**Background**

A consumer brand sells radio-controlled toys and has them made under contract. It needs a small camera quadcopter for beginners, who fly indoors and in the garden and watch the picture on a phone. It is a cheap product, so after safety, cost weighs most.

**Goals**

- 100,000 a year.
- 120 g in all, with camera and blade protection fitted.
- 0.12 hours (7 minutes) of flight on a charge, drawing 15 W at 3.7 V.
- Lift of at least 1.5 times its weight on a full charge, with the protection on.
- A payload of 20 g: the camera and whatever carries it.
- The camera is aimed by hand from level to at least 40° down, and gets no more than a fifth of the rotors' vibration.
- With the protection on, a bump into a wall at 0.5 m/s must not bring anything against a blade. The protection comes off for outdoor flight.
- A beginner changes the battery and takes the camera off without tools.

**Constraints**

- At most 360 mm wide with the protection on, and 140 mm high when standing.
- On a flat floor the camera stays at least 5 mm clear at every angle.
- The brand supplies the 2.4 GHz transmitter, a USB charging lead for a single 3.7 V lithium polymer cell outside the craft, and the Wi-Fi camera module: a board of 28 x 27 mm that takes 0.25 A.
- It survives a fall of 1 m onto grass, and meets toy standard EN 71-1.
- The maker is a plastics moulder and toy assembler. Its presses don't fill ABS walls thinner than 0.9 mm. Assembly is by hand, with screwdrivers and small hand presses.

**Design reasoning**

**What the craft must lift and bear**

1. *Weight.* I estimate 132 g ready to fly and 146 g with blade guards. Both are over the 120 g asked, so mass counts in every choice below.

2. *Rough handling.* For a hard landing or a knock I take five times the weight on one piece: 5 x 0.146 x 9.81 = 7.2 N. A fall of 1 m stays within that only if it is stopped over 1000 / (5 − 1) = 250 mm. Grass and skids give far less, so the fall's load is higher and still unknown.

**Large, slow rotors on small motors**

3. *Propeller size.* Air power in hover falls as the disc grows. Four 142 mm propellers sweep 0.063 m², and lifting 132 g then takes at least 1.29^1.5 / √(2 x 1.2 x 0.063) = 3.8 W. Propellers of half that diameter would need twice as much, which the flight time can't bear. On a 160 mm rotor square, 18 mm is left between the swept circles, and the guards bring the width to 320 mm.

4. *Gears, not direct drive.* Each propeller needs an estimated 3.1 mN m at 4,400 rpm in hover. A cheap 7 x 20 mm coreless motor gives about 0.83 mN m, so it can't turn this propeller directly. Brushless motors could, but each needs a three-phase controller, too dear here. One spur stage of 9 and 52 teeth, ratio 5.8, gives 4.8 mN m rated and 5.0 mN m peak at 5,500 rpm.

5. *Gear pair.* With module 0.35 the centres lie 10.7 mm apart, so the motor stands beside the rotor in its own turret. The tooth load is only 5.0 / 9.1 = 0.55 N. At the root of a tooth, on pinion and gear alike, that is 6 x 0.55 x 0.8 / (2 x 0.53²) = 4.7 MPa, and for long acetal bears some 20 MPa and damp PA6 some 10 MPa, so mouldings are strong enough: an acetal pinion and a PA6 gear. Their wear is to be tested. PA6 swells in room air, so the gear is moulded under size.

6. *Rotor bearings.* A hardened 1.96 mm shaft runs in two oil-soaked bronze bushes of 2 mm bore, pressed into a tower of the lower shell. Gear and adapter close the shaft's ends and leave 0.3 mm of end float. Lift pulls the gear's hub against the lower bush.

7. *Motor seat and cooling.* Three crush ribs grip each can, and three ribs in the turret steady its tail. Four slots in the turret let the rotor's wash over the can and out through the gear cover.

**One skin as frame and body**

8. *Two X-shaped shells.* A flat frame with a canopy needs separate seats for motors, bearings and battery. Two ABS half shells give all of these but the battery bay's roof and door, and they close each arm into a tube. At its narrowest an arm is 16 mm wide. There 7.2 N at the rotor bends it by 7.2 x 25 = 180 N mm, and at the inner screws by 7.2 x 57 = 410 N mm. Screw wells and light windows weaken the section, so the stress is still to be worked out, for this load and for the fall. The wall is 0.9 mm, the thinnest that the presses fill, and it costs mass.

**A camera that hangs on rubber**

9. *Dampers, not a motorised gimbal.* A gimbal adds motors and mass. A rigid mount passes on all of the 73 Hz shake (4,400 / 60). Four silicone dampers, each of an estimated 0.08 N/mm, together carry about 17 g, so the camera bounces at √(320 / 0.017) / 2π = 22 Hz. It then gets 1 / ((73 / 22)² − 1), a tenth of the shake.

10. *Tool-free removal.* One plate design serves twice. Its rails take a foot on the belly above and the yoke's foot below. A sprung tongue clicks behind each foot and lets go at a pull of about 6 N, estimated.

11. *Tilt.* The case turns on a pivot in the yoke, and a squeezed rubber ring holds the angle. A pin in a curved slot ends the travel at 0 and 45°.

**Energy that a beginner can change**

12. *Cell.* 15 W for 0.12 h is 1.8 Wh. A 500 mAh cell holds 1.85 Wh. It comes in a hard case of 26.4 x 48.5 x 9 mm with a keyed plug, and slides in through a snap door at the rear of the belly.

13. *Electronics.* One board on rubber grommets carries controller, sensors, radio and motor switches. A slide switch cuts all drives. The controller reads the total current and stops the motors if one is blocked. Motor, light and battery plugs have pitches of 2, 1.25 and 2.5 mm, so no kind fits another's header. Ribs in the arms grip the leads.

**Landing and walls**

14. *Skids.* The camera needs height under the belly. Two PA6 skids, one design turned round, leave 9 mm under the camera at 45°, less about 0.5 mm of sag in the dampers.

15. *Guards.* A full ring round each rotor would add about 2 g to each rim. I use an 84° arc on the outer side, on three T-shaped spokes, held by the gear cover's own screws. That leaves the blades between the rotors open to a child's fingers, so the rim must run on to the body, on two more spokes of an estimated 0.7 g: 2 + 2 x 0.7 = 3.4 g a guard. Between rotors, where two rims of 80 mm radius would touch, it must be drawn in.

**How the pieces are made**

At 100,000 a year each moulding repays its own steel tool.

- ABS, moulded, for shells, door, mount plates, yoke, camera case, caps and lens hood. Most are painted. The propeller caps are plated, and the hood stays black.
- PP for propellers and the battery cage with its latch, which must bend without breaking, and for the gear covers, because it is light and cheap.
- PA6 for skids, guards and main gears; acetal for pinions and adapters; PC for light lenses.
- Silicone dampers, pressed in a mould and stripped off their core.
- Shafts headed from stainless wire, knurled, hardened and ground.
- FR4 boards, etched and reflowed.
- Bought: motors, bushes, battery, plugs, switch, grommets, friction ring and 35 screws.

**Assembly and service**

1. Press the bushes into the towers. Push each gear with its shaft up from below.
2. Press pinions onto motors, motors into sockets and adapters onto shafts.
3. Lay in lenses, light strips, door and battery socket, and screw down the cage.
4. Screw on the board, plug in nine leads and press those of the arms into their grips.
5. Fit the upper shell, then the gear covers.
6. Fit propellers by their hand, then screws and caps.
7. Close the camera and screw it to its yoke. Join the mount plates by their dampers.
8. Slide on mount and camera, plug in the lead and screw on the skids.

A propeller is changed by lifting its cap with a nail and undoing one screw. A motor is reached by taking off the propellers and then the upper shell.

**Check against the brief**

- Mass 120 g: **missed**. Estimated 132 g without guards and 146 g with them, chiefly from the 0.9 mm walls and the guards' ribs. Thinner walls can't be moulded, and the longer rims, with some 10 g for stronger motors and a larger cell, bring it to 146 + 4 x 3.4 + 10 = 170 g. So I ask the buyer: may it weigh that and draw 22 W?
- 15 W: **missed**. Hover takes 4 x 0.95 A, and camera, lights and logic 0.37 A; at 3.7 V that is 15.4 W. With guards it is nearly 18 W. At 170 g the rotors' 14 W grows to 14 x (170 / 132)^1.5 = 20.5 W, and the whole to 22 W.
- 0.12 h: **missed** with guards, at about 6 minutes. Without them 1.85 / 15.4 = 0.12 h, with no reserve. At 170 g the cell must hold over 22 x 0.12 / 3.7 = 0.71 Ah, in a larger bay.
- Lift 1.5 times the weight with guards: **missed**. An estimated 52 g per rotor gives 4 x 52 / 146 = 1.4. Without guards it is 1.6. At half charge these fall to 1.3 and 1.4. Stronger, heavier motors must lift over 1.5 x 170 / 4 = 64 g per rotor. Each then draws not 1.5 A but about 1.5 x (64 / 52)^1.5 = 2.05 A, too much for the 2 A motor plugs and the 8 A battery contacts and fuse, which must be uprated too.
- Payload 20 g: to be tested by weighing and in flight.
- Tilt 40°: **met**, 45°.
- A fifth of the vibration: to be tested; estimated at a tenth.
- Bump at 0.5 m/s: **missed**. It is estimated to bring a dry guard's rim just to the blade. The ends of the rim give way sooner, at 2.6 N, and damp nylon bears about half as much. On its outer side the rim must move outward, where the width leaves 20 mm a side; how far is to be worked out for damp nylon and 170 g.
- Width 360 mm: **met**, 320 mm as drawn; to be checked again once the rims have moved outward. Height 140 mm: **met**, 122 mm.
- Camera 5 mm clear of the floor: **met**, over 8 mm with the dampers' sag.
- Battery and camera without tools: **met**, by snap door, rails and plugs.
- Single 3.7 V cell charged outside, and the given camera module: **met**. Fit of the charging lead's plug, and link to the transmitter: to be tested.
- Blade protection: **missed** between the rotors, where a child's fingers can reach the blades. The rims must run on to the body; their path through the 18 mm between the swept circles is to be worked out.
- ABS walls of 0.9 mm: **missed** at the mouths of the motor sockets, which thin to 4.4 − 3.87 = 0.53 mm. The mouths of the screw wells, light posts and skid sockets and the lens hood's edge are about 0.8 mm. All must be thickened.
- Fall of 1 m: not shown. Arms and skids must be calculated for it, then dropped.
- EN 71-1: to be tested.
- Guards come off: **met**, by two screws each.
- 100,000 a year: to be tested in hand assembly.
- Cost: not costed. Parts, tools and assembly are to be priced.

**Next**

None of these changes is in the model that follows yet. All four steps hold up its release:

1. Redraw the guards and bump them damp.
2. Get the buyer's answer.
3. Choose motors and cell for the new weight, and plugs, contacts and fuse for their current.
4. Calculate arms and skids for the fall, thicken the ABS walls that are under 0.9 mm and price the craft.

design.py (build123d, millimetres) builds the pieces and their assembly, and ends with product, the parts list, where each made piece names the folder of its shop programs. Its other words: bodies: what moves as one, the first standing still; joins: how the copies of a body hold; joints: a tree, each at 0 in the pose drawn; after: joints that move first; holds_by: the pair that keeps a setting, or hand, or load; stops: copies that meet at the end of a range; couples: gears, screws, belts and cables; cables: drawn only; order: each copy with the way it comes from, and how far; show: about six seconds of the product at work; beside: lies by the product; limbs: a latch, tab or flap that bends as part of its piece; yearly: how many are made in a year; spec: the ratings, loads, sizes and flows of such a product; drives: what moves each axis; tools: tool points with their payload; balances: it walks, flies, swims or balances. Part 1 of 3:

FILE: design.py
"""Toy camera quadcopter: four geared rotors in a moulded X-shaped shell, on two skids, with a tilting camera on a damped mount.

x is to the right, y forward. Airframe and rotor pieces have z = 0 at the seam of the shells; camera pieces have their origin on the tilt axis.
A place on an arm is (u, v): u out from the craft's centre, v across.
"""

from functools import cache
from itertools import accumulate
from math import acos, cos, degrees, pi, radians, sin, sqrt, tan

from build123d import *


# ---- Layout
ROTOR_SQUARE = 160
ARM = ROTOR_SQUARE / sqrt(2)  # centre to rotor axis
ARM_ANGLES = (135, 45, 315, 225)  # front left, front right, rear right, rear left
BLADE_ANGLES = (11.5, 127, 157.5, 34.5)
CLOCKWISE, ANTICLOCKWISE = -1, 1
ROTOR_HANDS = (CLOCKWISE, ANTICLOCKWISE, CLOCKWISE, ANTICLOCKWISE)
SEAM = 89  # above the floor
WALL = 0.9
DRAFT, RIB_DRAFT = 1, 0.6
RIB = 1.1  # at its root
PLAY = 0.1  # a side, between mouldings
PRESS = 0.1  # interference on a diameter, over crush ribs
LEAD_IN = 0.3

# ---- Skin: a shallow crown, and a flank that rounds from the rim up to a crease on it
UPPER, LOWER = 1, -1
POD_R, WAIST = 13.5, 34
RIM = [(104, 11.5), (96, 8.6), (88, 7.9), (72, 9.2), (55, 11.7), (40, 15.2), (30, 19.2)]
POD_TOP, POD_DEPTH = 7, 6.5
CROWN = {UPPER: (18, POD_TOP, 112, 3),  # height at the centre and at the pods, radius where it levels out, taper
         LOWER: (13, POD_DEPTH, 92, 2)}
CREASE = {UPPER: (5.5, [(106, 4.6), (97, 2.8), (88, 2.3), (71, 2.3), (53, 2.7), (36, 3.5), (22, 6.2)], 18),  # pod radius, stations, waist
          LOWER: (11.2, [(104.5, 9), (96.5, 5.4), (88, 4.6), (72, 4.8), (54, 5.6), (37.5, 7.5), (25, 10.6)], 23)}
FLANK_ARC, FLANK_LEAN = 66, 0.08  # the flank is this much of an ellipse, and leans in for draft
PANEL_STEP = (0.7, 0.2)  # the top panel stands proud of the flank: at the centre, at the pods
TURRET_D, TURRET_TOP, TURRET_EDGE = 11.8, 17.9, 1.4
TURRET_VENTS, TURRET_VENT_R, TURRET_VENT_W, TURRET_VENT_Z = 4, 4, 2.6, 8.5  # slots in the flank let the rotor's wash over the motor

# ---- Screws and their bosses
SCREW_D, PILOT_D, CLEAR_D, BOSS_D = 1.7, 1.35, 1.9, 3.5
WELL_D, WELL_FLOOR, SPIGOT = 3.7, 1.1, 0.8  # the driver's way to a head, the floor under it, the boss's seat
SHORT_SCREW_L, MIDDLE_SCREW_L, COVER_SCREW_L = 5, 6, 10
FLANGED_D, FLANGED_L, FLANGED_HEAD, FLANGED_PILOT = 2, 7, 6.5, 1.6
ARM_SCREWS = [(56.5, 5), (88, 2)]  # station, height to which the well rises; a driver passes the skid's leg to the inner one
TAB_STATIONS = [(ARM, POD_R), *RIM[2::2]]  # ribs that locate the upper shell
TAB_REACH, TAB_RISE, RIB_TOP = 2.6, 1.5, -1.5
GRIP_V, GRIP_L, WIRE_RUN_Z = 4.2, 2, -1  # a rib on each side of a well grips a pair of leads against it, below the seam

# ---- Rotor drive
MODULE, PINION_TEETH, GEAR_TEETH, PRESSURE_ANGLE = 0.35, 9, 52, 20
SHIFT, ADDENDUM, DEDENDUM, BACKLASH = 0.35, 0.95, 1.35, 0.11  # the pair runs with its centres 0.1 off either way
GEAR_SHIFT = -SHIFT - 0.2  # the PA6 gear is moulded under size, and swells in room air to mate the pinion
RATIO = GEAR_TEETH / PINION_TEETH
GEAR_CENTRES = MODULE * (PINION_TEETH + GEAR_TEETH) / 2
MOTOR_U = ARM - GEAR_CENTRES
MOTOR_D, MOTOR_L, MOTOR_SHAFT_D, MOTOR_SHAFT_OUT, MOTOR_NOSE = 7, 20, 1, 5, 2.5  # 720 coreless motor
MOTOR_Z = WALL - POD_DEPTH
MOTOR_GRIP, MOTOR_SLIT, CRUSH_RIBS, CRUSH_RIB_D, PINION_WAY = 10, 2.6, 3, 1.2, 4.8
MOTOR_TAIL_L, MOTOR_TAIL_LEAD_IN = 1.5, 2.5  # of the can, between the ribs of its turret
PINION_L, PINION_PRESS = 3.6, 0.03  # the motor's maker asks for 0.03 to 0.05 on its plain shaft
PINION_Z = MOTOR_Z - MOTOR_SHAFT_OUT  # pressed on until the shaft's end meets the anvil
GEAR_Z, GEAR_FACE, GEAR_WEB, GEAR_RIM_R, GEAR_HUB_D = -9.7, 2, 0.8, 7.4, 4.4
GEAR_HOLES, GEAR_HOLE_D, GEAR_HOLE_R = 6, 3, 5
TOWER_D, TOWER_FOOT, TOWER_TOP, TOWER_BORE, SKIRT_D = 6.2, -2.7, 10, 3.1, 7.4
BUSH_BORE, BUSH_D, BUSH_L, BUSH_FLANGE_D, BUSH_FLANGE, BUSH_CHAMFER = 2, 3.5, 2.5, 4.5, 0.5, 0.15  # flanged sintered bush 2 x 3.5 x 3
BUSH_SEAT = BUSH_D - 0.02  # 11 MPa round the tower, which ABS bears for good
SHAFT_D, SHAFT_L, SHAFT_CHAMFER, SHAFT_STEP_L = BUSH_BORE - 0.04, 25, 0.2, 0.25
KNURL_D, KNURL_PITCH = 1.8, 0.3  # the ends before knurling: their crests rise by half a pitch, to 1.95, and pass the bushes
KNURL_SEAT = KNURL_D - 0.04
END_FLOAT = 0.3  # what is left when the shaft has bottomed in the gear and in the adapter
GEAR_HUB_TOP = TOWER_FOOT - BUSH_FLANGE - END_FLOAT / 2
ADAPTER_Z, ADAPTER_TOP = TOWER_TOP + BUSH_FLANGE + END_FLOAT / 2, 22.5
SHAFT_SEAT_L = (SHAFT_L - ADAPTER_Z + GEAR_HUB_TOP) / 2
SHAFT_Z, KNURL_L = GEAR_HUB_TOP - SHAFT_SEAT_L, SHAFT_SEAT_L - SHAFT_STEP_L
ADAPTER_D, ADAPTER_FLATS, COLLAR_D, COLLAR_L = 4.6, 3.8, 5.6, 1.4
DECK_WINDOWS, DECK_WINDOW_R, DECK_WINDOW_W, DECK_WINDOW_ARC = (-120, -47, 47, 120), 6.5, 3.2, 28

# ---- Gear cover
COVER_Z, CHAMBER_R, CHAMBER_TAIL = -12, 9.7, (-11.4, 3.6)  # the tail, round the pinion: place and radius
COVER_SCREWS = (-17, 11.5)  # from the rotor axis, along the arm
COVER_WALL, COVER_SPIGOT, COVER_EAR_R = 0.8, 0.7, 2.2
COVER_VENT_R, COVER_VENT_W, COVER_VENT_ARC, COVER_VENTS = 5.6, 2.2, 22, (-150, -71, 0, 71, 150)

# ---- Propeller and cap
PROP_R, BLADE_Z, TIP_HALF, TIP_CORNER = 71, 23, 5.1, 2.5
BLADE_PLAN = [(2, 3.6), (8, 4.9), (13, 6.6), (18, 8), (24, 8.6), (32, 8.3)]  # radius, half chord
BLADE_SECTIONS = [(1, 5.5, 16, 2), (15, 8.6, 21, 1.5), (29, 9.6, 19, 1.2), (43, 8.6, 15, 1), (57, 7.2, 12, 0.9), (72, 5.8, 10, 0.8)]  # radius, half width, pitch angle, thickness
BLADE_EDGE, BLADE_ROUND, CAMBER = 0.6, 0.25, 0.05
HUB_D, HUB_Z, HUB_TOP, HUB_FLOOR, SLEEVE_D = 9.4, 20, 25.5, 1.2, 6.6
CAP_D, CAP_H = 9, 7
CAP_SEAT_D, CAP_SEAT_L, CAP_SLIT = 5.6, 4.5, 1
NAIL_GROOVE_D, NAIL_GROOVE_H = 7.2, 0.7  # under the cap's rim
CAP_RING, CAP_RING_AT, CAP_RAMP = 0.15, 3.7, 0.5  # as deep as the cap can be stripped off its core

# ---- Lights
LIGHT_U, LIGHT_SEAT_Z = 70.5, -5
WINDOW_L, WINDOW_W, LENS_DEPTH, LENS_WALL = 15, 6, 4.8, 1
STRIP_L, STRIP_W, STRIP_T, STRIP_CORNER, STRIP_PEG_D, STRIP_PEG_PITCH = 21, 7.4, 0.8, 3, 1.5, 17.4
STRIP_Z = LIGHT_SEAT_Z + LENS_WALL
STRIP_PADS, STRIP_POST = (-4.9, -2.7), 1.5  # plus and minus; where the upper shell bears on it

# ---- Belly, battery, cage and door
BELLY_W, BELLY_L, BELLY_Z, BELLY_CORNER, BELLY_EDGE = 34, 64, -23.6, 2.5, 2
FLOOR_Z = BELLY_Z + WALL
VENT_ROWS, VENT_X, VENT_L, VENT_W = (-23.5, -20.5, -17.5, -14.5, 14.5, 17.5), 5, 7, 1.4
BATTERY_W, BATTERY_L, BATTERY_T, BATTERY_FRONT, CELL_VOLTS = 26.4, 48.5, 9, 19.3, 3.7  # a 752540 cell, 7.5 x 25 x 40, in walls of 0.6, with room to swell
BATTERY_CHAMFER, PULL_TAB_L, PULL_TAB_W, PULL_TAB_T = 1, 15.5, 7, 0.3
RUNNER_X, RUNNER_H, RUNNER_REAR, RUNNER_RAMP_L, RUNNER_RAMP_H = 11, 2.2, -25, 5, 1.3
BATTERY_Z = FLOOR_Z + RUNNER_H
POLE_PITCH, POLE_D, NOSE_W, NOSE_H, NOSE_L = 2.5, 0.9, 5.6, 3, 4.5  # the battery's plug
SOCKET_W, SOCKET_L, SOCKET_FLANGE, SOCKET_LEAD_IN = 8, 6.6, 0.8, 0.5
BULKHEAD_Y = BATTERY_FRONT + 2 * PLAY + SOCKET_FLANGE + RIB / 2
BAY_W, BAY_HEADROOM, ROOF_Z, LINTEL_Z, DOORWAY_CHAMFER = BATTERY_W + 0.6, 0.3, -10.3, -9.2, 0.5
CAGE_FRONT, CAGE_SIDE_FRONT, CAGE_SIDE_H, CAGE_LEG_L, CAGE_EAR_Z, CAGE_EAR_W = 25.2, 16, 3.5, 6, -6, 5.4
CAGE_FRONT_SCREW, CAGE_REAR_SCREW = (9.5, 22.4), (19.5, -24)
HINGE_Y, HINGE_Z = BELLY_EDGE - BELLY_L / 2, BELLY_Z + BELLY_EDGE
HINGE_PIN_D, HINGE_PIN_L = 2 * (BELLY_EDGE - WALL - PLAY), 1.6  # the pins lie in the belly's inner edge
DOOR_W, DOOR_T, DOOR_SWING = BAY_W - 4 * PLAY, 1.1, 90
LATCH_W, LATCH_T, LATCH_ROOT, LATCH_BARB, LATCH_LIFT = 16, 1.6, -22, 0.8, 6  # 3.5 N on its tip free the door
LATCH_BEAM_L, LATCH_BEAM_T, LATCH_NOTCH_H = 4.5, 2.2, 1.8  # a beam across the roof takes the latch's root to the side walls

# ---- Flight board
BOARD_W, BOARD_L, BOARD_T, BOARD_Z, BOARD_CORNER = 48, 41, 0.8, -5.2, 3
BOARD_SCREW = (20, 14)
GROMMET_HOLE, GROMMET_BORE, GROMMET_D, GROMMET_LIP, GROMMET_SQUEEZE = 4, 2.5, 6.5, 1.2, 0.2
BOARD_BOSS_D, BOARD_BOSS_Z = 4.4, BOARD_Z - GROMMET_LIP + GROMMET_SQUEEZE
SHOULDER_L, SHOULDER_THREAD_L, SHOULDER_HEAD = BOARD_T + 2 * (GROMMET_LIP - GROMMET_SQUEEZE), 4, 5.5  # the screws seat on the bosses, through the grommets
HEADER_Y, MOTOR_HEADER_X, LIGHT_HEADER_X, PLUG_OUT = 17.2, 13.2, 7.6, 1.5  # keyed wire-to-board headers, of three pitches so that no plug fits another's
MOTOR_HEADER, MOTOR_PITCH, MOTOR_PIN = (4.5, 5.9, 6), 2, 0.6
LIGHT_HEADER, LIGHT_PITCH, LIGHT_PIN = (3.2, 4.25, 4.2), 1.25, 0.4
POWER_HEADER, PIN_PLAY = (4, 5.6, 6), 0.15
MOTOR_PADS = (MOTOR_HEADER_X - MOTOR_PITCH / 2, MOTOR_HEADER_X + MOTOR_PITCH / 2)  # x of plus and minus
LIGHT_PADS = (LIGHT_HEADER_X + LIGHT_PITCH / 2, LIGHT_HEADER_X - LIGHT_PITCH / 2)
BATTERY_PADS = (-POLE_PITCH / 2, POLE_PITCH / 2)
MOTOR_HOLE, LIGHT_HOLE, POWER_HOLE = MOTOR_PIN + PIN_PLAY, LIGHT_PIN + PIN_PLAY, POLE_D + 2 * PLAY
WIRE_D, WIRE_HOLE, ARM_WIRE_D, POWER_WIRE_D = 0.7, 0.8, 0.8, 1.3
SWITCH_X, SWITCH_SIZE, SWITCH_LEVER, SWITCH_TRAVEL = 20.3, (4.4, 8.6, 4.5), (1.5, 2, 4), 2
SWITCH_PINS, SWITCH_LEGS, SWITCH_PIN_HOLE, SWITCH_LEG_HOLE = (-2, 0, 2), (-4.1, 4.1), 0.9, 1.5
CAMERA_SOCKET_X, CAMERA_SOCKET_SIZE, CAMERA_POLES, CAMERA_POLE_HOLE = -20.3, (3.2, 5.5, 4.2), (-1.25, 0, 1.25), 0.52  # 1.25 mm wire-to-board header
CAMERA_PLUG_OUT, PLUG_DISH, PLUG_DISH_DRAFT = 2, (10.6, 13), 15  # a dish in the shell lets two nails grip the plug
ANTENNA_AT, ANTENNA_RISE, ANTENNA_RUN = (-3, -16), 14, 18  # a quarter wave at 2.4 GHz

# ---- Skids
SKID_AT, SKID_PEG_PITCH, SKID_PEG_D, SKID_PEG_L = 29, 10.4, 2.5, 4.8
SKID_Z, SKID_SPLAY, SKID_RIB_TOP = -16, 7, -6
LUG_W, LUG_T, LUG_L, LUG_SCREW = 9, 2.4, 6.2, 4  # each leg is screwed on by a forked lug on its inner side
SKID_D, SKID_HALF, SKID_BEND = 3.4, 39, 7
SKID_LEG = [(-2, SKID_AT, 8.4, 1.6), (8, 30.5, 5.6, 1.6), (18, 35, 3.3, 1.8), (28, 38.2, 2.1, 1.95), (38, SKID_HALF, 1.75, 1.9),
            (48, SKID_HALF, SKID_D / 2, SKID_D / 2)]  # drop, middle, half width, half thickness

# ---- Guards: under the gear covers, held by their screws, they make the craft 320 wide, with more than 5 mm at the blade tips
GUARD_R, GUARD_ARC, GUARD_RIM_T, GUARD_RIM_H = 80, 84, 1.2, 4
GUARD_HUB_R, GUARD_HUB_SHIFT, GUARD_HUB_WALL, GUARD_FLOOR, GUARD_H = 13.4, 2.6, 1, 0.7, 6
GUARD_RIM_Z = BLADE_Z - (COVER_Z - GUARD_FLOOR) - GUARD_RIM_H / 2
SPOKE_W, SPOKE_T, SPOKE_RIB = 2.8, 0.8, 1.5  # a T: a flat with an upright rib, as deep as the hub is high
SPOKE_KNEE_Z, SPOKE_SLOPE, SPOKE_BEND = 16, 68, 10
SPOKE_ROOT_ANGLE, SPOKE_TIP_ANGLE = 90, 31
GUARDS_AT, GUARDS_ANGLE = (-5, 177), 186

# ---- Camera mount: the same plate slides onto a foot of the belly and takes the foot of the yoke
FOOT_W, FOOT_L, FOOT_T, FOOT_NECK_W, FOOT_NECK_H, FOOT_PLAY = 18, 22, 1.6, 14, 1.3, 0.1
FOOT_CHAMFER, RAIL_CHAMFER = 0.8, 0.5  # lead-ins, twice as long as deep: they take a foot that rides on the catch
GATE_DISH_D, GATE_DISH, SPRUE_D, SPRUE_STUB = 7, 0.6, 3, 0.5  # the clipped sprue's stub stays inside the sole of the belly's foot
PLATE_T, PLATE_SIDE = 1.2, [(0, 16), (10, 17.4), (14.3, 21.5)]
RAIL_START, RAIL_T, RAIL_LIP = -1, 1.2, 1
TONGUE_W, SLIT, CATCH_W, CATCH_L, CATCH_H = 6.5, 1, 3.5, 3.8, 1
CATCH_SLOPE = 45  # a detent: a pull of some 6 N along the rails, 30 times the camera's weight, lifts it, and no finger needs to reach the tongue
TONGUE_ROOT = -3  # so that a tongue as thick as the plate bears its bending
DAMPER_SQUARE, DAMPER_D = 39, 12
DAMPER_NECK, DAMPER_HEAD, DAMPER_GAP, DAMPER_WALL = 6.4, 1.2, 6, 0.8  # 25 Shore A
DAMPER_BALL_D, DAMPER_BALL_H, DAMPER_SKIN, DAMPER_SHOULDER = DAMPER_D, 4, 0.5, 0.5  # 0.08 N/mm each
UPPER_PLATE_Z = BELLY_Z - FOOT_NECK_H - FOOT_T - FOOT_PLAY
LOWER_PLATE_Z = UPPER_PLATE_Z - 2 * PLATE_T - DAMPER_GAP

# ---- Camera
CASE_W, CASE_H, CASE_CORNER = 34, 33, 2.5
CASE_DEPTH, CASE_SPLIT, CASE_WALL = 22, 5, 1.1
BEZEL_D, BEZEL_H, HOOD_D, EYE_D, EYE_BORE, EYE_H = 27.5, 3, 25, 9, 4.6, 2.5
CAMERA_BOARD, CAMERA_BOARD_Y, CAMERA_SCREWS = (28, 27), 1, [(11, 10.5), (-11, -10.5)]
CAMERA_VENTS, CAMERA_VENT_L = [(side * 6, -side * z) for side in (-1, 1) for z in (7, 10, 13)], 12
RELIEF_W, RELIEF_H, RELIEF_LIP, LEAD_PITCH = 3.8, 2.2, 0.6, 0.8
LEAD_Y = CASE_SPLIT - RELIEF_H / 2
BARREL_D, BARREL_X, BARREL_SEAM, BARREL_STEP, BARREL_END, BARREL_WALL = 24, 18.3, 21.5, 24.7, 28.9, 1.1
BARREL_SPIGOT_L, BARREL_RING, BARREL_RING_AT = 2.6, 0.2, 1
BARREL_NUBS, BARREL_NUB_ARC, PRY_NOTCH = 3, 12, (5, 1)
JOURNAL_D, JOURNAL_END, RING_CORD, RING_SQUEEZE = 4.5, 23, 1.5, 0.3
TILT, STOP_R, STOP_D = 45, 7.6, 3.2
YOKE_CLEAR, YOKE_T, YOKE_H, YOKE_ARM_X, YOKE_ELBOW = 20.9, 2.2, 11, 19.9, 5
YOKE_TOP, YOKE_LEAN = 25, 0.6
CAMERA_Z = LOWER_PLATE_Z - FOOT_PLAY - YOKE_TOP

ABOVE = (Align.CENTER, Align.CENTER, Align.MIN)
BELOW = (Align.CENTER, Align.CENTER, Align.MAX)
FORWARD = Plane((0, 0, 0), (1, 0, 0), (0, 1, 0))  # heights along y; its own y points down


# ---- Places and common features

def polar(r, angle):
    return r * cos(radians(angle)), r * sin(radians(angle))


def on_arms(*stations):
    return [polar(u, angle) for angle in ARM_ANGLES for u in stations]


def both_sides(x, y):
    return [(-x, y), (x, y)]


def corners(x, y):
    return both_sides(x, y) + both_sides(x, -y)


def along_arms(u):
    return PolarLocations(u, len(ARM_ANGLES), min(ARM_ANGLES))


SHELL_SCREWS = [(p, top) for u, top in ARM_SCREWS for p in on_arms(u)]
INNER_SCREW, OUTER_SCREW = (u for u, _ in ARM_SCREWS)
SKID_SOCKETS = [p for side in (-1, 1) for p in corners(SKID_AT, SKID_AT + side * SKID_PEG_PITCH / 2)]
SKID_SCREWS = corners(SKID_AT - LUG_SCREW, SKID_AT)
STRIP_PEGS = (-STRIP_PEG_PITCH / 2, STRIP_PEG_PITCH / 2)
STOP_ANGLE = 180 + TILT / 2


def posts(points, d, tip, root, draft=DRAFT, mode=Mode.ADD, plane=Plane.XY):
    """Round bosses or holes of diameter d at the height tip, which widen toward root by their draft."""
    height = abs(tip - root)
    radii = (d / 2 + height * tan(radians(draft)), d / 2)
    with Locations(*[plane.location * Pos(x, y, min(tip, root)) for x, y in points]):
        if draft:
            Cone(*(radii if root < tip else radii[::-1]), height, align=ABOVE, mode=mode)
        else:
            Cylinder(d / 2, height, align=ABOVE, mode=mode)


def pilots(points, d, floor, mouth, mode=Mode.ADD):
    """Holes for tapping screws, of diameter d half way down."""
    posts(points, d - abs(mouth - floor) * tan(radians(DRAFT)), floor, mouth, mode=mode)


def blocks(points, w, l, root, tip, draft=0, mode=Mode.ADD):
    """Ribs, pads or windows of w by l at the height root, which narrow toward tip by their draft."""
    with BuildSketch(Plane.XY.offset(root)) as roots:
        with Locations(*points):
            Rectangle(w, l)
    extrude(roots.sketch, abs(tip - root), dir=(0, 0, tip - root), taper=draft, mode=mode)


def turned(profile, axis=Axis.Z, mode=Mode.ADD):
    """Revolves a polygon given in the XZ plane."""
    with BuildSketch(Plane.XZ) as section:
        with BuildLine():
            Polyline(profile, close=True)
        make_face()
    revolve(section.sketch, axis, mode=mode)


def bars(profile, w, places=(0,), mode=Mode.ADD):
    """Bars, ramps or notches of a polygon given in the YZ plane, w wide about each of those x."""
    for x in places:
        with BuildSketch(Plane.YZ.offset(x)) as section:
            with BuildLine():
                Polyline(profile, close=True)
            make_face()
        extrude(section.sketch, w / 2, both=True, mode=mode)


def arc_slot(r, middle, arc, width):
    with BuildSketch() as slot:
        with BuildLine(mode=Mode.PRIVATE) as path:
            CenterArc((0, 0), r, middle - arc / 2, arc)
        SlotArc(path.edge(), width)
    return slot.sketch


def egg(r, tail_x, tail_r):
    """A circle at the origin and a smaller one on -x, joined by their tangents."""
    lean = degrees(acos((r - tail_r) / tail_x))
    (x, y), (dx, dy) = polar(r, lean), polar(tail_r, lean)
    with BuildSketch() as outline:
        with BuildLine():
            ThreePointArc((x, -y), (r, 0), (x, y))
            Line((x, y), (tail_x + dx, dy))
            ThreePointArc((tail_x + dx, dy), (tail_x - tail_r, 0), (tail_x + dx, -dy))
            Line((tail_x + dx, -dy), (x, -y))
        make_face()
    return outline.sketch


def chamber(inset=0):
    return egg(CHAMBER_R - inset, CHAMBER_TAIL[0], CHAMBER_TAIL[1] - inset)


# ---- Skin

def crown_height(r, side):
    centre, pod, reach, taper = CROWN[side]
    return pod + (centre - pod) * cos(pi / 2 * min(r / reach, 1)) ** taper


def quarter(pod_r, stations, waist):
    """Points of an outline from one pod's tip past the waist to the next tip."""
    half = [Vector(ARM, 0) + Vector(polar(pod_r, angle)) for angle in (0, 30, 60, 90)] + [Vector(p) for p in stations]
    return [*half, Vector(polar(waist, 45)), *(Vector(p.Y, p.X) for p in reversed(half))]


def flank_top(r, side):
    """Height at which the flank reaches the crease."""
    centre, pod = CROWN[side][:2]
    share = (crown_height(r, side) - pod) / (centre - pod)
    return crown_height(r, side) - (side == UPPER) * (share * PANEL_STEP[0] + (1 - share) * PANEL_STEP[1])


def flank(side, depth):
    """A quarter of the flank, depth under the surface: lofted through contours from beyond the rim to beyond the crease."""
    rim, crease = quarter(POD_R, RIM, WAIST), quarter(*CREASE[side])
    knots = [0, *accumulate((b - a).length for a, b in zip(rim, rim[1:]))]

    def contour(angle):
        rise = sin(radians(angle)) / sin(radians(FLANK_ARC))
        inset = FLANK_LEAN * rise + (1 - FLANK_LEAN) * (1 - cos(radians(angle))) / (1 - cos(radians(FLANK_ARC)))
        return [a + (b - a) * inset + Vector(0, 0, side * rise * flank_top(b.length, side)) for a, b in zip(rim, crease)]

    def lofted(contours):
        speeds = [(points[1] - points[0]).length / knots[1] for points in contours]
        return Shell.make_loft([Wire([Edge.make_spline(points, [Vector(0, speed), Vector(-speed, 0)], parameters=knots, scale=False)])
                                for points, speed in zip(contours, speeds)]).face()

    last = FLANK_ARC if side == UPPER else FLANK_ARC + 6
    contours = [contour(last * k / 6) for k in range(-1, 7)]
    if depth:
        face = lofted(contours)
        inward = -depth if face.normal_at(rim[0]).X > 0 else depth
        contours = [[p + face.normal_at(p) * inward for p in points] for points in contours]
    if side == LOWER:
        return [lofted(contours)]
    step = [p + (b - a).normalized() * 0.9 + Vector(0, 0, 1.2) for p, a, b in zip(contours[-1], rim, crease)]  # up through the top panel
    return [lofted(contours), lofted([contours[-1], step])]


@cache
def hull(side, depth=0):
    """The solid body above or below the seam, depth under its surface."""
    reach, edge = CROWN[side][2], ARM + 2 * POD_R
    line = [(r, side * (crown_height(r, side) - depth)) for r in (reach * k / 8 for k in range(9))]
    with BuildPart() as crown:
        with BuildSketch(Plane.XZ):
            with BuildLine():
                Spline(line, tangents=[(1, 0), (1, 0)])
                Polyline(line[-1], (edge, line[-1][1]), (edge, 0), (0, 0), line[0])
            make_face()
        revolve(axis=Axis.Z)
    flanks = Shell([face.rotate(Axis.Z, angle) for face in flank(side, depth) for angle in ARM_ANGLES])
    return min(crown.solid().split(flanks, keep=Keep.ALL), key=lambda solid: solid.bounding_box().size.X)


@cache
def upper_body(depth=0):
    """The upper hull with its four motor turrets."""
    with BuildPart() as turret:
        with BuildSketch(Plane.XY.offset(WALL)):
            Circle(TURRET_D / 2 - depth)
        extrude(amount=TURRET_TOP - WALL - depth, taper=1.5)
        fillet(turret.edges().sort_by(Axis.Z)[-1], TURRET_EDGE - depth)
    with BuildPart() as body:
        add(hull(UPPER, depth))
        with along_arms(MOTOR_U):
            add(turret.part)
    return body.part


@cache
def lower_body(depth=0):
    """The lower hull with the belly that holds the battery, and the dish round the camera's socket."""
    top, floor = -2, BELLY_Z + depth
    flare = (top - HINGE_Z) * tan(radians(DRAFT)) - depth
    with BuildPart() as belly:
        with BuildSketch(Plane.XY.offset(top)):
            RectangleRounded(BELLY_W + 2 * flare, BELLY_L + 2 * flare, BELLY_CORNER + flare)
        extrude(amount=top - floor, dir=(0, 0, -1), taper=DRAFT)
        fillet(belly.faces().sort_by(Axis.Z)[0].edges(), BELLY_EDGE - depth)
    with BuildPart() as body:
        add(hull(LOWER, depth))
        with BuildSketch(Plane.XY.offset(BOARD_Z - CAMERA_SOCKET_SIZE[2] + depth)):
            with Locations((CAMERA_SOCKET_X + 1, 0)):
                RectangleRounded(*(size + 1.6 * depth for size in PLUG_DISH), 2 + 0.8 * depth)
        extrude(amount=CAMERA_SOCKET_SIZE[2], dir=(0, 0, -1), taper=-PLUG_DISH_DRAFT, mode=Mode.SUBTRACT)
        add(belly.part)
    return body.part


def ceiling(x, y):
    return max(point.Z for point, _ in hull(UPPER, WALL).find_intersection_points(Axis((x, y, 0), (0, 0, 1))))


# ---- Airframe

def turret_vents():
    """Slots down the flank of one turret; the air leaves by the deck's windows and the gear cover."""
    with BuildPart() as slot:
        blocks([(TURRET_VENT_R + 2, 0)], 4, TURRET_VENT_W, TURRET_TOP + PLAY, TURRET_VENT_Z, 2 * DRAFT)
    with BuildPart() as vents:
        with PolarLocations(0, TURRET_VENTS, 180 / TURRET_VENTS):
            add(slot.part)
    return vents.part


def make_upper_shell():
    with BuildPart() as fittings:
        for place, top in SHELL_SCREWS:
            posts([place], BOSS_D, top - SPIGOT, TURRET_TOP, RIB_DRAFT)
        strip_posts = on_arms(LIGHT_U + STRIP_POST)
        posts(strip_posts, STRIP_PEG_D + 2 * WALL, STRIP_Z + STRIP_T, TURRET_TOP, RIB_DRAFT)  # hold the light strips and lenses down
        for place in strip_posts:
            posts([place], STRIP_PEG_D, ceiling(*place) - 0.3, STRIP_Z, RIB_DRAFT, Mode.SUBTRACT)
        with BuildPart(mode=Mode.INTERSECT):
            add(hull(UPPER, WALL / 2))
            Box(2 * ARM, 2 * ARM, POD_DEPTH, align=BELOW)
    tail, guide = MOTOR_Z + MOTOR_L, MOTOR_D / 2 + PLAY
    mouth = tail - MOTOR_TAIL_L - MOTOR_TAIL_LEAD_IN
    with BuildPart() as rib:
        blocks([(guide, 0)], 2.8, RIB, TURRET_TOP - WALL / 2, mouth, RIB_DRAFT)
    with BuildPart() as motor_stops:  # three ribs in each turret keep the motor on its seat and its tail from rocking
        with PolarLocations(0, 3, -90, 180, endpoint=True):
            add(rib.part)
        turned([(0, tail + 2 * PLAY), (guide, tail + 2 * PLAY), (guide + 0.03, tail - MOTOR_TAIL_L), (TURRET_D / 2 - WALL + PLAY, mouth), (0, mouth)], mode=Mode.SUBTRACT)
    with BuildPart() as shell:
        add(upper_body())
        add(upper_body(WALL), mode=Mode.SUBTRACT)
        add(fittings.part)
        with along_arms(MOTOR_U):
            add(motor_stops.part)
        with BuildPart(mode=Mode.SUBTRACT):
            posts(on_arms(ARM), TOWER_D + PLAY, POD_TOP / 2, TOWER_TOP)  # the bearing towers stand through the pods
            with along_arms(MOTOR_U):
                add(turret_vents())
            for place, top in SHELL_SCREWS:
                pilots([place], PILOT_D, ceiling(*place) - 0.3, top - SPIGOT)
    return shell.part


def arm_fittings():
    """Inside one arm of the lower shell, before it is trimmed to the skin."""
    bottom = -CROWN[LOWER][0]
    with BuildPart() as arm:
        tabs = [(u, side * v) for u, v in TAB_STATIONS for side in (-1, 1)]
        blocks(tabs, RIB + 0.1, 2 * TAB_REACH, bottom, TAB_RISE, RIB_DRAFT)
        blocks([(u, side * (GRIP_V + GRIP_L / 2)) for u, _ in ARM_SCREWS for side in (-1, 1)], RIB + 0.1, GRIP_L, bottom, TAB_RISE, RIB_DRAFT)
        blocks([(ARM, 0)], RIB - 0.1, 2 * POD_R, -POD_DEPTH - 1, RIB_TOP, RIB_DRAFT)
        blocks([(ARM + 1, 0)], 2 * POD_R - 6, RIB - 0.1, -POD_DEPTH - 1, RIB_TOP - 0.5, RIB_DRAFT)
        posts([(ARM + x, 0) for x in COVER_SCREWS], BOSS_D, -1, -POD_DEPTH - 1)
        with BuildSketch(Plane.XY.offset(LIGHT_SEAT_Z)):
            with Locations((LIGHT_U, 0)):
                SlotOverall(WINDOW_L + 3 * WALL, WINDOW_W + 2 * WALL)
        extrude(amount=bottom)
    return arm.part


def drive_seats():
    """The bearing tower and the slit motor socket on the deck of one pod."""
    deck = MOTOR_Z - WALL / 2
    with BuildPart() as seats:
        posts([(-GEAR_CENTRES, 0)], MOTOR_D + 2 * WALL, MOTOR_Z + MOTOR_GRIP, deck)
        blocks([(-GEAR_CENTRES - MOTOR_D / 2, 0)], 4 * WALL, MOTOR_SLIT, MOTOR_Z + MOTOR_GRIP, -0.5, DRAFT, Mode.SUBTRACT)
        posts([(0, 0)], SKIRT_D, TOWER_FOOT + RIB - 0.1, deck)
        posts([(0, 0)], TOWER_D - 0.3, TOWER_TOP, TOWER_FOOT)
    return seats.part


def pod_openings():
    """Bores, windows and pilot holes of one pod."""
    seat, bore, skirt, lead = BUSH_SEAT / 2, TOWER_BORE / 2, SKIRT_D / 2 - WALL, LEAD_IN
    under, socket_top, socket = COVER_Z, MOTOR_Z + MOTOR_GRIP, (MOTOR_D - PRESS / 2) / 2
    mouth = socket + MOTOR_GRIP * tan(radians(DRAFT))
    with BuildPart() as openings:
        turned([(0, under), (PINION_WAY / 2, under), (PINION_WAY / 2, MOTOR_Z), (socket, MOTOR_Z), (mouth, socket_top), (0, socket_top)])
        ribs = [polar((MOTOR_D - PRESS + CRUSH_RIB_D) / 2, 360 / CRUSH_RIBS * k) for k in range(CRUSH_RIBS)]  # straight, they grip the can over their length
        posts(ribs, CRUSH_RIB_D, socket_top, MOTOR_Z - lead, 0, Mode.SUBTRACT)
        posts([(0, 0)], MOTOR_D - 2 * lead, socket_top - 1.5, socket_top, 24)  # lead-in
    with BuildPart() as pod:
        with Locations((-GEAR_CENTRES, 0)):
            add(openings.part)
        turned([(0, under), (skirt + 0.1, under), (skirt, TOWER_FOOT), (seat + lead, TOWER_FOOT), (seat, TOWER_FOOT + lead),
                (seat, TOWER_FOOT + BUSH_L + lead), (bore - 0.15, TOWER_FOOT + BUSH_L + lead), (bore, TOWER_TOP - BUSH_L - lead),
                (seat, TOWER_TOP - BUSH_L - lead), (seat, TOWER_TOP - lead), (seat + lead, TOWER_TOP), (0, TOWER_TOP)])
        with BuildSketch(Plane.XY.offset(under)):
            for angle in DECK_WINDOWS:
                add(arc_slot(DECK_WINDOW_R, angle, DECK_WINDOW_ARC, DECK_WINDOW_W))
        extrude(amount=MOTOR_Z + WALL - under)
        pilots([(x, 0) for x in COVER_SCREWS], PILOT_D, -0.5, -POD_DEPTH - COVER_SPIGOT)
    return pod.part


def doorway():
    """The battery's way through the rear of the belly, with chamfered sides and the notch for the latch."""
    rear, side = -BELLY_L / 2, BAY_W / 2
    with BuildPart() as way:
        blocks([(0, rear)], BAY_W, 4 * BELLY_EDGE, BELLY_Z - 1, BATTERY_Z)
        blocks([(0, rear)], BAY_W, 3 * WALL, BATTERY_Z, LINTEL_Z)
        blocks([(0, rear)], LATCH_W + 1, 3 * WALL, LINTEL_Z, LINTEL_Z + LATCH_NOTCH_H)
        with BuildSketch(Plane.XY.offset(BATTERY_Z)):
            with Locations((0, rear + DOORWAY_CHAMFER / 2)):
                Trapezoid(2 * (side + DOORWAY_CHAMFER), DOORWAY_CHAMFER, 45, align=(Align.CENTER, Align.MAX))
        extrude(amount=LINTEL_Z - BATTERY_Z)
    return way.part


def foot_flange(neck, sole):
    """The flange of a foot between those heights, with its leading corners cut off."""
    with BuildPart() as flange:
        with BuildSketch(Plane.XY.offset(neck)) as plan:
            Rectangle(FOOT_W, FOOT_L)
            chamfer(plan.vertices().group_by(Axis.Y)[-1], FOOT_CHAMFER)
        extrude(amount=FOOT_T, dir=(0, 0, sole - neck), taper=DRAFT)
    return flange.part


def over_flange(neck, way, height):
    """The room beside a foot's neck, in which the rails' lips run; it dips into the flange's leading end as a ramp."""
    width, end = (FOOT_W - FOOT_NECK_W) / 2 + 2 * PLAY, FOOT_L / 2 + 2 * PLAY
    profile = [(-end, 0), (FOOT_L / 2 - 2 * FOOT_CHAMFER, 0), (end, -FOOT_CHAMFER - PLAY), (end, height), (-end, height)]
    with BuildPart() as room:
        bars([(y, neck + way * z) for y, z in profile], width, [side * (FOOT_NECK_W + width) / 2 for side in (-1, 1)])
    return room.part


def foot_windows():
    """Windows in the belly, through which the mould forms the top of the foot's flange."""
    return over_flange(BELLY_Z - FOOT_NECK_H, UPPER, FOOT_NECK_H + WALL + 0.5)


def screw_wells(grow=0):
    with BuildPart() as wells:
        for place, top in SHELL_SCREWS:
            posts([place], WELL_D + 2 * grow, top + grow - SPIGOT - WELL_FLOOR, -CROWN[LOWER][0] - 1)
    return wells.part


def make_lower_shell():
    bottom, flange_z = -CROWN[LOWER][0], BELLY_Z - FOOT_NECK_H
    sole = flange_z - FOOT_T
    with BuildPart() as fittings:
        with along_arms(0):
            add(arm_fittings())
        for place, top in SHELL_SCREWS:
            posts([place], WELL_D + 2 * WALL - 0.1, top, bottom)
        posts(corners(*BOARD_SCREW), BOARD_BOSS_D, BOARD_BOSS_Z, bottom)
        blocks(corners(BELLY_W, SKID_AT), BELLY_W, RIB, bottom, SKID_RIB_TOP, RIB_DRAFT)  # carry the skids' bending to the belly and the rim
        posts(both_sides(*CAGE_REAR_SCREW), BOSS_D, CAGE_EAR_Z, bottom)
        with BuildPart(mode=Mode.INTERSECT):
            add(hull(LOWER, WALL / 2))
            add(hull(UPPER, WALL + PLAY))
    with BuildPart() as bay:
        blocks([(0, BULKHEAD_Y)], BELLY_W - 5, RIB + 0.1, FLOOR_Z - WALL / 2, ROOF_Z, RIB_DRAFT)
        blocks([(0, BULKHEAD_Y)], SOCKET_W + 3 * PLAY, 2 * RIB, ROOF_Z, BATTERY_Z + 1, RIB_DRAFT, Mode.SUBTRACT)
        posts(both_sides(*CAGE_FRONT_SCREW), BOSS_D, ROOF_Z, FLOOR_Z - WALL / 2)
        blocks(both_sides(RUNNER_X, (RUNNER_REAR + BULKHEAD_Y) / 2), RIB, BULKHEAD_Y - RUNNER_REAR, FLOOR_Z - WALL / 2, BATTERY_Z, DRAFT)
        bars([(RUNNER_REAR, BATTERY_Z - RUNNER_RAMP_H), (RUNNER_REAR + RUNNER_RAMP_L, BATTERY_Z), (RUNNER_REAR, BATTERY_Z)], BAY_W, mode=Mode.SUBTRACT)
    with BuildPart() as underside:
        posts(SKID_SOCKETS, SKID_PEG_D + 2.2 * WALL, SKID_Z, -POD_DEPTH)
        posts(SKID_SCREWS, 2 * (LUG_L - LUG_SCREW), SKID_Z, -POD_DEPTH)
        blocks(corners(SKID_AT - LUG_SCREW / 2, SKID_AT), LUG_SCREW, RIB + 0.2, -POD_DEPTH, SKID_Z + 2 * WALL, RIB_DRAFT)
        blocks(corners(SKID_AT, SKID_AT), RIB + 0.2, SKID_PEG_PITCH, -POD_DEPTH, SKID_Z + WALL, RIB_DRAFT)
        posts(on_arms(ARM + COVER_SCREWS[1]), BOSS_D - 0.1, -POD_DEPTH, -1, RIB_DRAFT)
        with BuildSketch(Plane.XY.offset(-POD_DEPTH)):  # spigots for the gear covers
            with along_arms(ARM):
                add(chamber(PLAY))
                add(chamber(PLAY + WALL), mode=Mode.SUBTRACT)
        extrude(amount=-COVER_SPIGOT)
        blocks([(0, 0)], FOOT_NECK_W, FOOT_L, BELLY_Z, flange_z)  # foot for the camera mount
        add(foot_flange(flange_z, sole))
    with BuildPart() as openings:
        with along_arms(ARM):
            add(pod_openings())
        with BuildSketch(Plane.XY.offset(bottom)):
            with along_arms(LIGHT_U):
                SlotOverall(WINDOW_L, WINDOW_W)
        extrude(amount=-bottom)
        add(screw_wells())
        for place, top in SHELL_SCREWS:
            posts([place], CLEAR_D, top, -POD_DEPTH, 0)
            posts([place], BOSS_D + 2 * PLAY, top - SPIGOT, top, 5)
        pilots(corners(*BOARD_SCREW), PILOT_D, BOARD_BOSS_Z - SHOULDER_THREAD_L - 0.6, BOARD_BOSS_Z)
        pilots(both_sides(*CAGE_REAR_SCREW), PILOT_D, CAGE_EAR_Z + WALL - SHORT_SCREW_L - 0.6, BOARD_Z)
        posts(both_sides(*CAGE_FRONT_SCREW), PILOT_D - 0.15, FLOOR_Z + 3, ROOF_Z)
        posts(SKID_SOCKETS, SKID_PEG_D + PLAY, SKID_Z + SKID_PEG_L + 0.3, SKID_Z)
        pilots(SKID_SCREWS, PILOT_D, SKID_Z - LUG_T + MIDDLE_SCREW_L + 1, SKID_Z)
        blocks([(SWITCH_X, 0)], SWITCH_LEVER[0] + 1, SWITCH_LEVER[1] + SWITCH_TRAVEL + 1, bottom - 1, BOARD_Z, DRAFT)
        blocks([(CAMERA_SOCKET_X, 0)], CAMERA_SOCKET_SIZE[0] + 1.2, CAMERA_SOCKET_SIZE[1] + 2, bottom - 1, BOARD_Z, DRAFT)
        with BuildSketch(Plane.XY.offset(BELLY_Z)):
            with Locations(*[p for y in VENT_ROWS for p in both_sides(VENT_X, y)]):
                SlotOverall(VENT_L, VENT_W)
        extrude(amount=WALL)
        blocks([(0, 0)], FOOT_NECK_W - 2 * WALL, FOOT_L - 2 * WALL, FLOOR_Z, sole + GATE_DISH + WALL, DRAFT)
        turned([(SPRUE_D / 2, sole + GATE_DISH), (GATE_DISH_D / 2 - GATE_DISH, sole + GATE_DISH), (GATE_DISH_D / 2, sole), (0, sole),
                (0, sole + GATE_DISH - SPRUE_STUB), (SPRUE_D / 2, sole + GATE_DISH - SPRUE_STUB)])
        add(foot_windows())
        add(doorway())
    with BuildPart() as shell:
        add(lower_body())
        add(underside.part)
        add(lower_body(WALL), mode=Mode.SUBTRACT)
        add(fittings.part)
        with along_arms(ARM):
            add(drive_seats())
        add(bay.part)
        add(openings.part, mode=Mode.SUBTRACT)
    return shell.part


def make_gear_cover():
    height = -POD_DEPTH - COVER_Z
    with BuildPart() as cover:
        with BuildSketch(Plane.XY.offset(-POD_DEPTH)):
            add(egg(CHAMBER_R + COVER_WALL, COVER_SCREWS[0], COVER_EAR_R))
        extrude(amount=height, dir=(0, 0, -1), taper=DRAFT)
        fillet(cover.faces().sort_by(Axis.Z)[0].edges(), 0.7)
        posts([(COVER_SCREWS[1], 0)], BOSS_D, COVER_Z, -POD_DEPTH, RIB_DRAFT)
        with BuildSketch(Plane.XY.offset(-POD_DEPTH)):
            add(chamber())
        extrude(amount=height - COVER_WALL, dir=(0, 0, -1), taper=RIB_DRAFT, mode=Mode.SUBTRACT)
        with BuildSketch(Plane.XY.offset(COVER_Z)):
            for angle in COVER_VENTS:
                add(arc_slot(COVER_VENT_R, angle, COVER_VENT_ARC, COVER_VENT_W))
            Circle(SHAFT_D)  # clears the gear's gate mark
        extrude(amount=COVER_WALL, mode=Mode.SUBTRACT)
        posts([(x, 0) for x in COVER_SCREWS], CLEAR_D, COVER_Z, -POD_DEPTH, 0, Mode.SUBTRACT)
    return cover.part


def make_battery_cage():
    rear, roof_top, side = DOOR_T + PLAY - BELLY_L / 2, ROOF_Z + WALL, BAY_W / 2 + 0.7
    ear_x, ear_y = CAGE_REAR_SCREW
    barb, latch_top = -BELLY_L / 2 - PLAY, ROOF_Z + LATCH_T
    with BuildPart() as cage:
        blocks([(0, (rear + CAGE_FRONT) / 2)], 2 * side + 1.2, CAGE_FRONT - rear, ROOF_Z, roof_top)
        blocks(both_sides(side, (rear + CAGE_SIDE_FRONT) / 2), 1.2, CAGE_SIDE_FRONT - rear, ROOF_Z, ROOF_Z - CAGE_SIDE_H, RIB_DRAFT)
        blocks(both_sides(side, rear + CAGE_LEG_L / 2), 1.2, CAGE_LEG_L, ROOF_Z, FLOOR_Z + PLAY, RIB_DRAFT)
        blocks(both_sides(RUNNER_X + 0.2, (RUNNER_REAR + CAGE_SIDE_FRONT) / 2), WALL, CAGE_SIDE_FRONT - RUNNER_REAR,
               ROOF_Z, BATTERY_Z + BATTERY_T + BAY_HEADROOM, RIB_DRAFT)  # keep the battery in line with its socket
        bars([(RUNNER_REAR, ROOF_Z), (RUNNER_REAR + RUNNER_RAMP_L, ROOF_Z - RUNNER_RAMP_H), (RUNNER_REAR, ROOF_Z - RUNNER_RAMP_H)], BATTERY_W, mode=Mode.SUBTRACT)
        blocks([(0, LATCH_ROOT + LATCH_BEAM_L / 2)], 2 * side + 1.2, LATCH_BEAM_L, roof_top, ROOF_Z + LATCH_BEAM_T, DRAFT)
        blocks([(0, HINGE_Y)], BELLY_W, HINGE_PIN_D + 2 * PLAY, FLOOR_Z, HINGE_Z + HINGE_PIN_D / 2 + PLAY, mode=Mode.SUBTRACT)  # closes the door's bearings
        with BuildSketch(Plane.XZ.offset(-ear_y)):  # rear ears
            with BuildLine():
                Polyline((side - 0.6, roof_top), (side + 0.6, roof_top), (side + 0.7, CAGE_EAR_Z), (ear_x + CAGE_EAR_W / 2, CAGE_EAR_Z),
                         (ear_x + CAGE_EAR_W / 2, CAGE_EAR_Z + WALL), (side - 0.5, CAGE_EAR_Z + WALL), close=True)
            make_face()
            mirror(about=Plane.YZ)
        extrude(amount=CAGE_EAR_W / 2, both=True)
        with BuildSketch(Plane.XY.offset(ROOF_Z)):
            with Locations((0, 2)):
                with GridLocations(11.5, 11, 2, 3):
                    RectangleRounded(9.5, 9, 1.5)
            with Locations(*both_sides((LATCH_W + SLIT) / 2, (rear + LATCH_ROOT) / 2)):
                Rectangle(SLIT, LATCH_ROOT - rear)
        extrude(amount=WALL, mode=Mode.SUBTRACT)
        bars([(LATCH_ROOT + 1, latch_top), (LATCH_ROOT + 1, ROOF_Z), (barb, ROOF_Z), (barb, ROOF_Z - LATCH_BARB), (barb - 0.4, ROOF_Z - LATCH_BARB),
              (barb - 2, ROOF_Z + 0.2), (barb - 2, latch_top)], LATCH_W)  # the latch reaches out over the door
        posts(both_sides(*CAGE_FRONT_SCREW) + both_sides(*CAGE_REAR_SCREW), CLEAR_D, ROOF_Z, CAGE_EAR_Z + WALL, 0, Mode.SUBTRACT)
    return cage.part


def make_battery_door():
    outside, top, width = -BELLY_L / 2, LINTEL_Z - 2 * PLAY, DOOR_W
    inside = outside + DOOR_T
    with BuildPart() as door:
        blocks([(0, outside + DOOR_T / 2)], width, DOOR_T, BELLY_Z, top)
        blocks([(0, outside + DOOR_T / 2)], LATCH_W + 1, DOOR_T, ROOF_Z - PLAY, top, mode=Mode.SUBTRACT)
        blocks([(0, (inside + HINGE_Y) / 2)], width, HINGE_Y - inside, HINGE_Z - HINGE_PIN_D / 2, HINGE_Z + HINGE_PIN_D / 2)
        with Locations((0, HINGE_Y, HINGE_Z)):
            Cylinder(HINGE_PIN_D / 2, width + 2 * HINGE_PIN_L, rotation=(0, 90, 0))
        chamfer(door.faces().filter_by(Axis.X).filter_by(lambda face: abs(face.center().X) > BAY_W / 2).edges(), 0.3)
        with BuildSketch(FORWARD.offset(inside)):  # ribs that keep the battery plugged in
            with Locations(*both_sides(BATTERY_W / 3, -BATTERY_Z - BATTERY_T / 2)):
                Rectangle(RIB, BATTERY_T - 3)
        extrude(amount=BATTERY_FRONT - BATTERY_L - 3 * PLAY - inside, taper=DRAFT)
        with BuildSketch(FORWARD.offset(outside)):  # finger ridge
            with Locations((0, -ROOF_Z + 3.5)):
                SlotOverall(LATCH_W + 2, 1.2)
        extrude(amount=1.2, dir=(0, -1, 0), taper=3)
    return door.part


def make_light_lens():
    with BuildPart() as lens:
        with BuildSketch():
            SlotOverall(WINDOW_L - 2 * PLAY, WINDOW_W - 2 * PLAY)
        extrude(amount=LENS_DEPTH, dir=(0, 0, -1), taper=DRAFT)
        fillet(lens.faces().sort_by(Axis.Z)[0].edges(), 2)
        with BuildSketch():
            RectangleRounded(STRIP_L, STRIP_W, STRIP_CORNER)
        extrude(amount=LENS_WALL)
        with BuildPart(mode=Mode.SUBTRACT) as hollow:
            with BuildSketch(Plane.XY.offset(LENS_WALL)):
                SlotOverall(WINDOW_L - 2.3 * LENS_WALL, WINDOW_W - 2.3 * LENS_WALL)
            extrude(amount=LENS_DEPTH - PLAY, dir=(0, 0, -1), taper=DRAFT)
            fillet(hollow.faces().sort_by(Axis.Z)[0].edges(), 1)
        posts([(x, 0) for x in STRIP_PEGS], STRIP_PEG_D - PLAY, LENS_WALL + STRIP_T + 1.2, LENS_WALL)
        chamfer(lens.edges().group_by(Axis.Z)[-1], 0.3)
    return lens.part

def make_skid():
    """The right skid, from the face that bears on its sockets; the left one is the same piece turned round."""
    radius, straight = SKID_D / 2, SKID_LEG[-1][0]
    drop = (SEAM + SKID_Z - radius) / cos(radians(SKID_SPLAY))
    with BuildPart() as frame:
        for down, middle, half_width, half_thickness in SKID_LEG:
            with BuildSketch(Plane.XY.offset(-down)):
                with Locations((0, middle)):
                    Ellipse(half_width, half_thickness, rotation=90)
        loft()
        with BuildLine(Plane.YZ) as path:
            FilletPolyline((SKID_HALF, -straight), (SKID_HALF, -drop), (0, -drop), radius=SKID_BEND)
        with BuildSketch(Plane.XY.offset(-straight)):
            with Locations((0, SKID_HALF)):
                Circle(radius)
        sweep(path=path.wire())
        mirror(about=Plane.XZ)
    with BuildPart() as lugs:
        with BuildSketch():
            for y in (-SKID_AT, SKID_AT):
                with Locations((0, y)):
                    Trapezoid(LUG_W, LUG_L, 82, rotation=90, align=(Align.CENTER, Align.MIN))
                SlotCenterPoint((-LUG_L, y), (-LUG_SCREW, y), CLEAR_D, mode=Mode.SUBTRACT)
        extrude(amount=LUG_T, dir=(0, 0, -1))
        with BuildSketch(Plane.YZ):
            Rectangle(2 * SKID_HALF, LUG_T, align=(Align.CENTER, Align.MAX))
        extrude(amount=LUG_L, dir=(-1, 0, 0), taper=RIB_DRAFT, mode=Mode.INTERSECT)
    with BuildPart() as skid:
        add(frame.part, rotation=(0, -SKID_SPLAY, 0))
        split(bisect_by=Plane.XY, keep=Keep.BOTTOM)
        posts([(0, y) for x, y in SKID_SOCKETS if x > 0], SKID_PEG_D - PLAY, SKID_PEG_L, 0)
        chamfer(skid.edges().group_by(Axis.Z)[-1], 0.4)
        add(lugs.part)
    return skid.part


def spoke_line(inward=0, up=0):
    """The underside of a guard's spoke from the axis outward: flat under the hub, rising to a knee well below the blade's tip, then steeply to the rim."""
    rim = GUARD_R - GUARD_RIM_T
    knee = rim - (GUARD_RIM_Z - SPOKE_KNEE_Z) / tan(radians(SPOKE_SLOPE))
    bends = [(GUARD_HUB_SHIFT + GUARD_HUB_R + 2, 0), (knee, SPOKE_KNEE_Z), (rim, GUARD_RIM_Z)]
    return [(0, up), *((r - inward, z + up) for r, z in bends)]


def guard_hub(inset=0):
    """Its outline lies round the gear cover."""
    tail_r = COVER_EAR_R + 2 * PLAY + GUARD_HUB_WALL
    return Pos(GUARD_HUB_SHIFT, 0) * egg(GUARD_HUB_R - inset, COVER_SCREWS[0] - GUARD_HUB_SHIFT, tail_r - inset)


def spokes(width, over):
    """Three bars of that width, between the spokes' underside and the line over."""
    under, outer = spoke_line(), GUARD_R - GUARD_RIM_T / 2
    with BuildPart() as bars:
        with BuildSketch(Plane.XZ):
            with BuildLine():
                FilletPolyline(*under, radius=SPOKE_BEND)
                FilletPolyline(*over, radius=SPOKE_BEND)
                Line(under[0], over[0])
                Polyline(under[-1], (outer, GUARD_RIM_Z), (outer, over[-1][1]), over[-1])
            make_face()
        revolve(axis=Axis.Z)
        with BuildSketch():
            for side in (-1, 0, 1):
                root = Vector(GUARD_HUB_SHIFT, 0) + Vector(polar(GUARD_HUB_R - 2 * GUARD_HUB_WALL, side * SPOKE_ROOT_ANGLE))
                tip = Vector(polar(GUARD_R + SPOKE_W, side * SPOKE_TIP_ANGLE))
                SlotCenterPoint((root + tip) / 2, tip, width)
        extrude(amount=GUARD_RIM_Z + 2 * GUARD_RIM_H, taper=RIB_DRAFT, mode=Mode.INTERSECT)
    return bars.part


def make_guard():
    rib_top = [*spoke_line(up=GUARD_H - PLAY)[:-1], (GUARD_R - GUARD_RIM_T, GUARD_RIM_Z + GUARD_RIM_H)]
    with BuildPart() as guard:
        extrude(guard_hub(), GUARD_H, dir=(0, 0, 1), taper=RIB_DRAFT)
        add(spokes(SPOKE_W, spoke_line(SPOKE_T, SPOKE_T)))
        add(spokes(SPOKE_RIB, rib_top))
        with BuildSketch(Plane.XZ.rotated((0, 0, -GUARD_ARC / 2))):
            with Locations((GUARD_R, GUARD_RIM_Z)):
                Trapezoid(GUARD_RIM_T, GUARD_RIM_H, 90 - DRAFT, align=(Align.MAX, Align.MIN))
        revolve(axis=Axis.Z, revolution_arc=GUARD_ARC)
        with BuildSketch(Plane.XY.offset(GUARD_H)):  # the cover's seat
            add(guard_hub(GUARD_HUB_WALL - PLAY))
        extrude(amount=GUARD_H - GUARD_FLOOR, dir=(0, 0, -1), taper=RIB_DRAFT, mode=Mode.SUBTRACT)
        extrude(chamber(COVER_WALL), GUARD_FLOOR, dir=(0, 0, 1), mode=Mode.SUBTRACT)
        posts([(x, 0) for x in COVER_SCREWS], CLEAR_D, 0, GUARD_FLOOR, 0, Mode.SUBTRACT)
    return guard.part


# ---- Rotor

def involute_teeth(teeth, shift, backlash):
    pitch_r = MODULE * teeth / 2
    base_r, tip_r, root_r = pitch_r * cos(radians(PRESSURE_ANGLE)), pitch_r + MODULE * (ADDENDUM + shift), pitch_r - MODULE * (DEDENDUM - shift)
    thickness = MODULE * (pi / 2 + 2 * shift * tan(radians(PRESSURE_ANGLE))) - backlash

    def involute(r):
        angle = acos(min(base_r / r, 1))
        return tan(angle) - angle

    def flank_point(r, middle, side):
        return polar(r, middle + side * degrees(thickness / 2 / pitch_r + involute(pitch_r) - involute(r)))

    start, step = max(base_r, root_r), 360 / teeth
    with BuildSketch() as wheel:
        with BuildLine():
            for middle in (k * step for k in range(teeth)):
                for side in (-1, 1):
                    ThreePointArc([flank_point(r, middle, side) for r in (start, (start + tip_r) / 2, tip_r)])
                    if root_r < start:
                        Line(flank_point(root_r, middle, side), flank_point(start, middle, side))
                Line(flank_point(tip_r, middle, -1), flank_point(tip_r, middle, 1))
                ThreePointArc(flank_point(root_r, middle, 1), polar(root_r - MODULE / 10, middle + step / 2), flank_point(root_r, middle + step, -1))
        make_face()
    return wheel.sketch


def shaft_seat(bottom, top, d, lead):
    """A bore with a lead-in at both ends."""
    turned([(0, bottom), (d / 2 + lead, bottom), (d / 2, bottom + lead), (d / 2, top - lead), (d / 2 + lead, top), (0, top)], mode=Mode.SUBTRACT)


def knurl_seat(mouth, way):
    """A blind bore with a lead-in, on whose floor the rotor shaft bottoms."""
    r = KNURL_SEAT / 2
    turned([(x, mouth + way * z) for x, z in ((0, 0), (r + LEAD_IN, 0), (r, LEAD_IN), (r, SHAFT_SEAT_L), (0, SHAFT_SEAT_L))], mode=Mode.SUBTRACT)


def make_pinion():
    with BuildPart() as pinion:
        extrude(involute_teeth(PINION_TEETH, SHIFT, 0), PINION_L, dir=(0, 0, 1))
        shaft_seat(0, PINION_L, MOTOR_SHAFT_D - PINION_PRESS, 0.15)
    return pinion.part


def make_main_gear():
    height = GEAR_HUB_TOP - GEAR_Z
    with BuildPart() as gear:
        extrude(involute_teeth(GEAR_TEETH, GEAR_SHIFT, BACKLASH), GEAR_FACE, dir=(0, 0, 1))
        posts([(0, 0)], 2 * GEAR_RIM_R, (GEAR_FACE - GEAR_WEB) / 2, 0, 10, Mode.SUBTRACT)
        posts([(0, 0)], 2 * GEAR_RIM_R, (GEAR_FACE + GEAR_WEB) / 2, GEAR_FACE, 10, Mode.SUBTRACT)
        posts([(0, 0)], GEAR_HUB_D, height, 0, RIB_DRAFT)
        with PolarLocations(GEAR_HOLE_R, GEAR_HOLES):
            Hole(GEAR_HOLE_D / 2)
        knurl_seat(height, LOWER)
    return gear.part


def make_rotor_shaft():
    """Both ends are reduced and then knurled, so that the crests stay under the journal; they are drawn at their mean diameter"""
    end = [(0, 0), (KNURL_D / 2 - SHAFT_CHAMFER, 0), (KNURL_D / 2, SHAFT_CHAMFER), (KNURL_D / 2, KNURL_L), (SHAFT_D / 2, SHAFT_SEAT_L)]
    with BuildPart() as shaft:
        turned(end + [(r, SHAFT_L - z) for r, z in reversed(end)])
    return shaft.part


def two_flats(grow=0):
    with BuildSketch() as section:
        Circle(ADAPTER_D / 2 + grow)
        Rectangle(2 * ADAPTER_D, ADAPTER_FLATS + 2 * grow, mode=Mode.INTERSECT)
    return section.sketch


def make_propeller_adapter():
    height = ADAPTER_TOP - ADAPTER_Z
    with BuildPart() as adapter:
        posts([(0, 0)], COLLAR_D, COLLAR_L, 0)
        with BuildSketch(Plane.XY.offset(COLLAR_L)):
            add(two_flats())
        extrude(amount=height - COLLAR_L, taper=RIB_DRAFT)
        chamfer(adapter.faces().sort_by(Axis.Z)[-1].edges(), 0.3)
        knurl_seat(0, UPPER)
        posts([(0, 0)], PILOT_D, height + HUB_FLOOR - SHORT_SCREW_L - 1, height, 0, Mode.SUBTRACT)
    return adapter.part
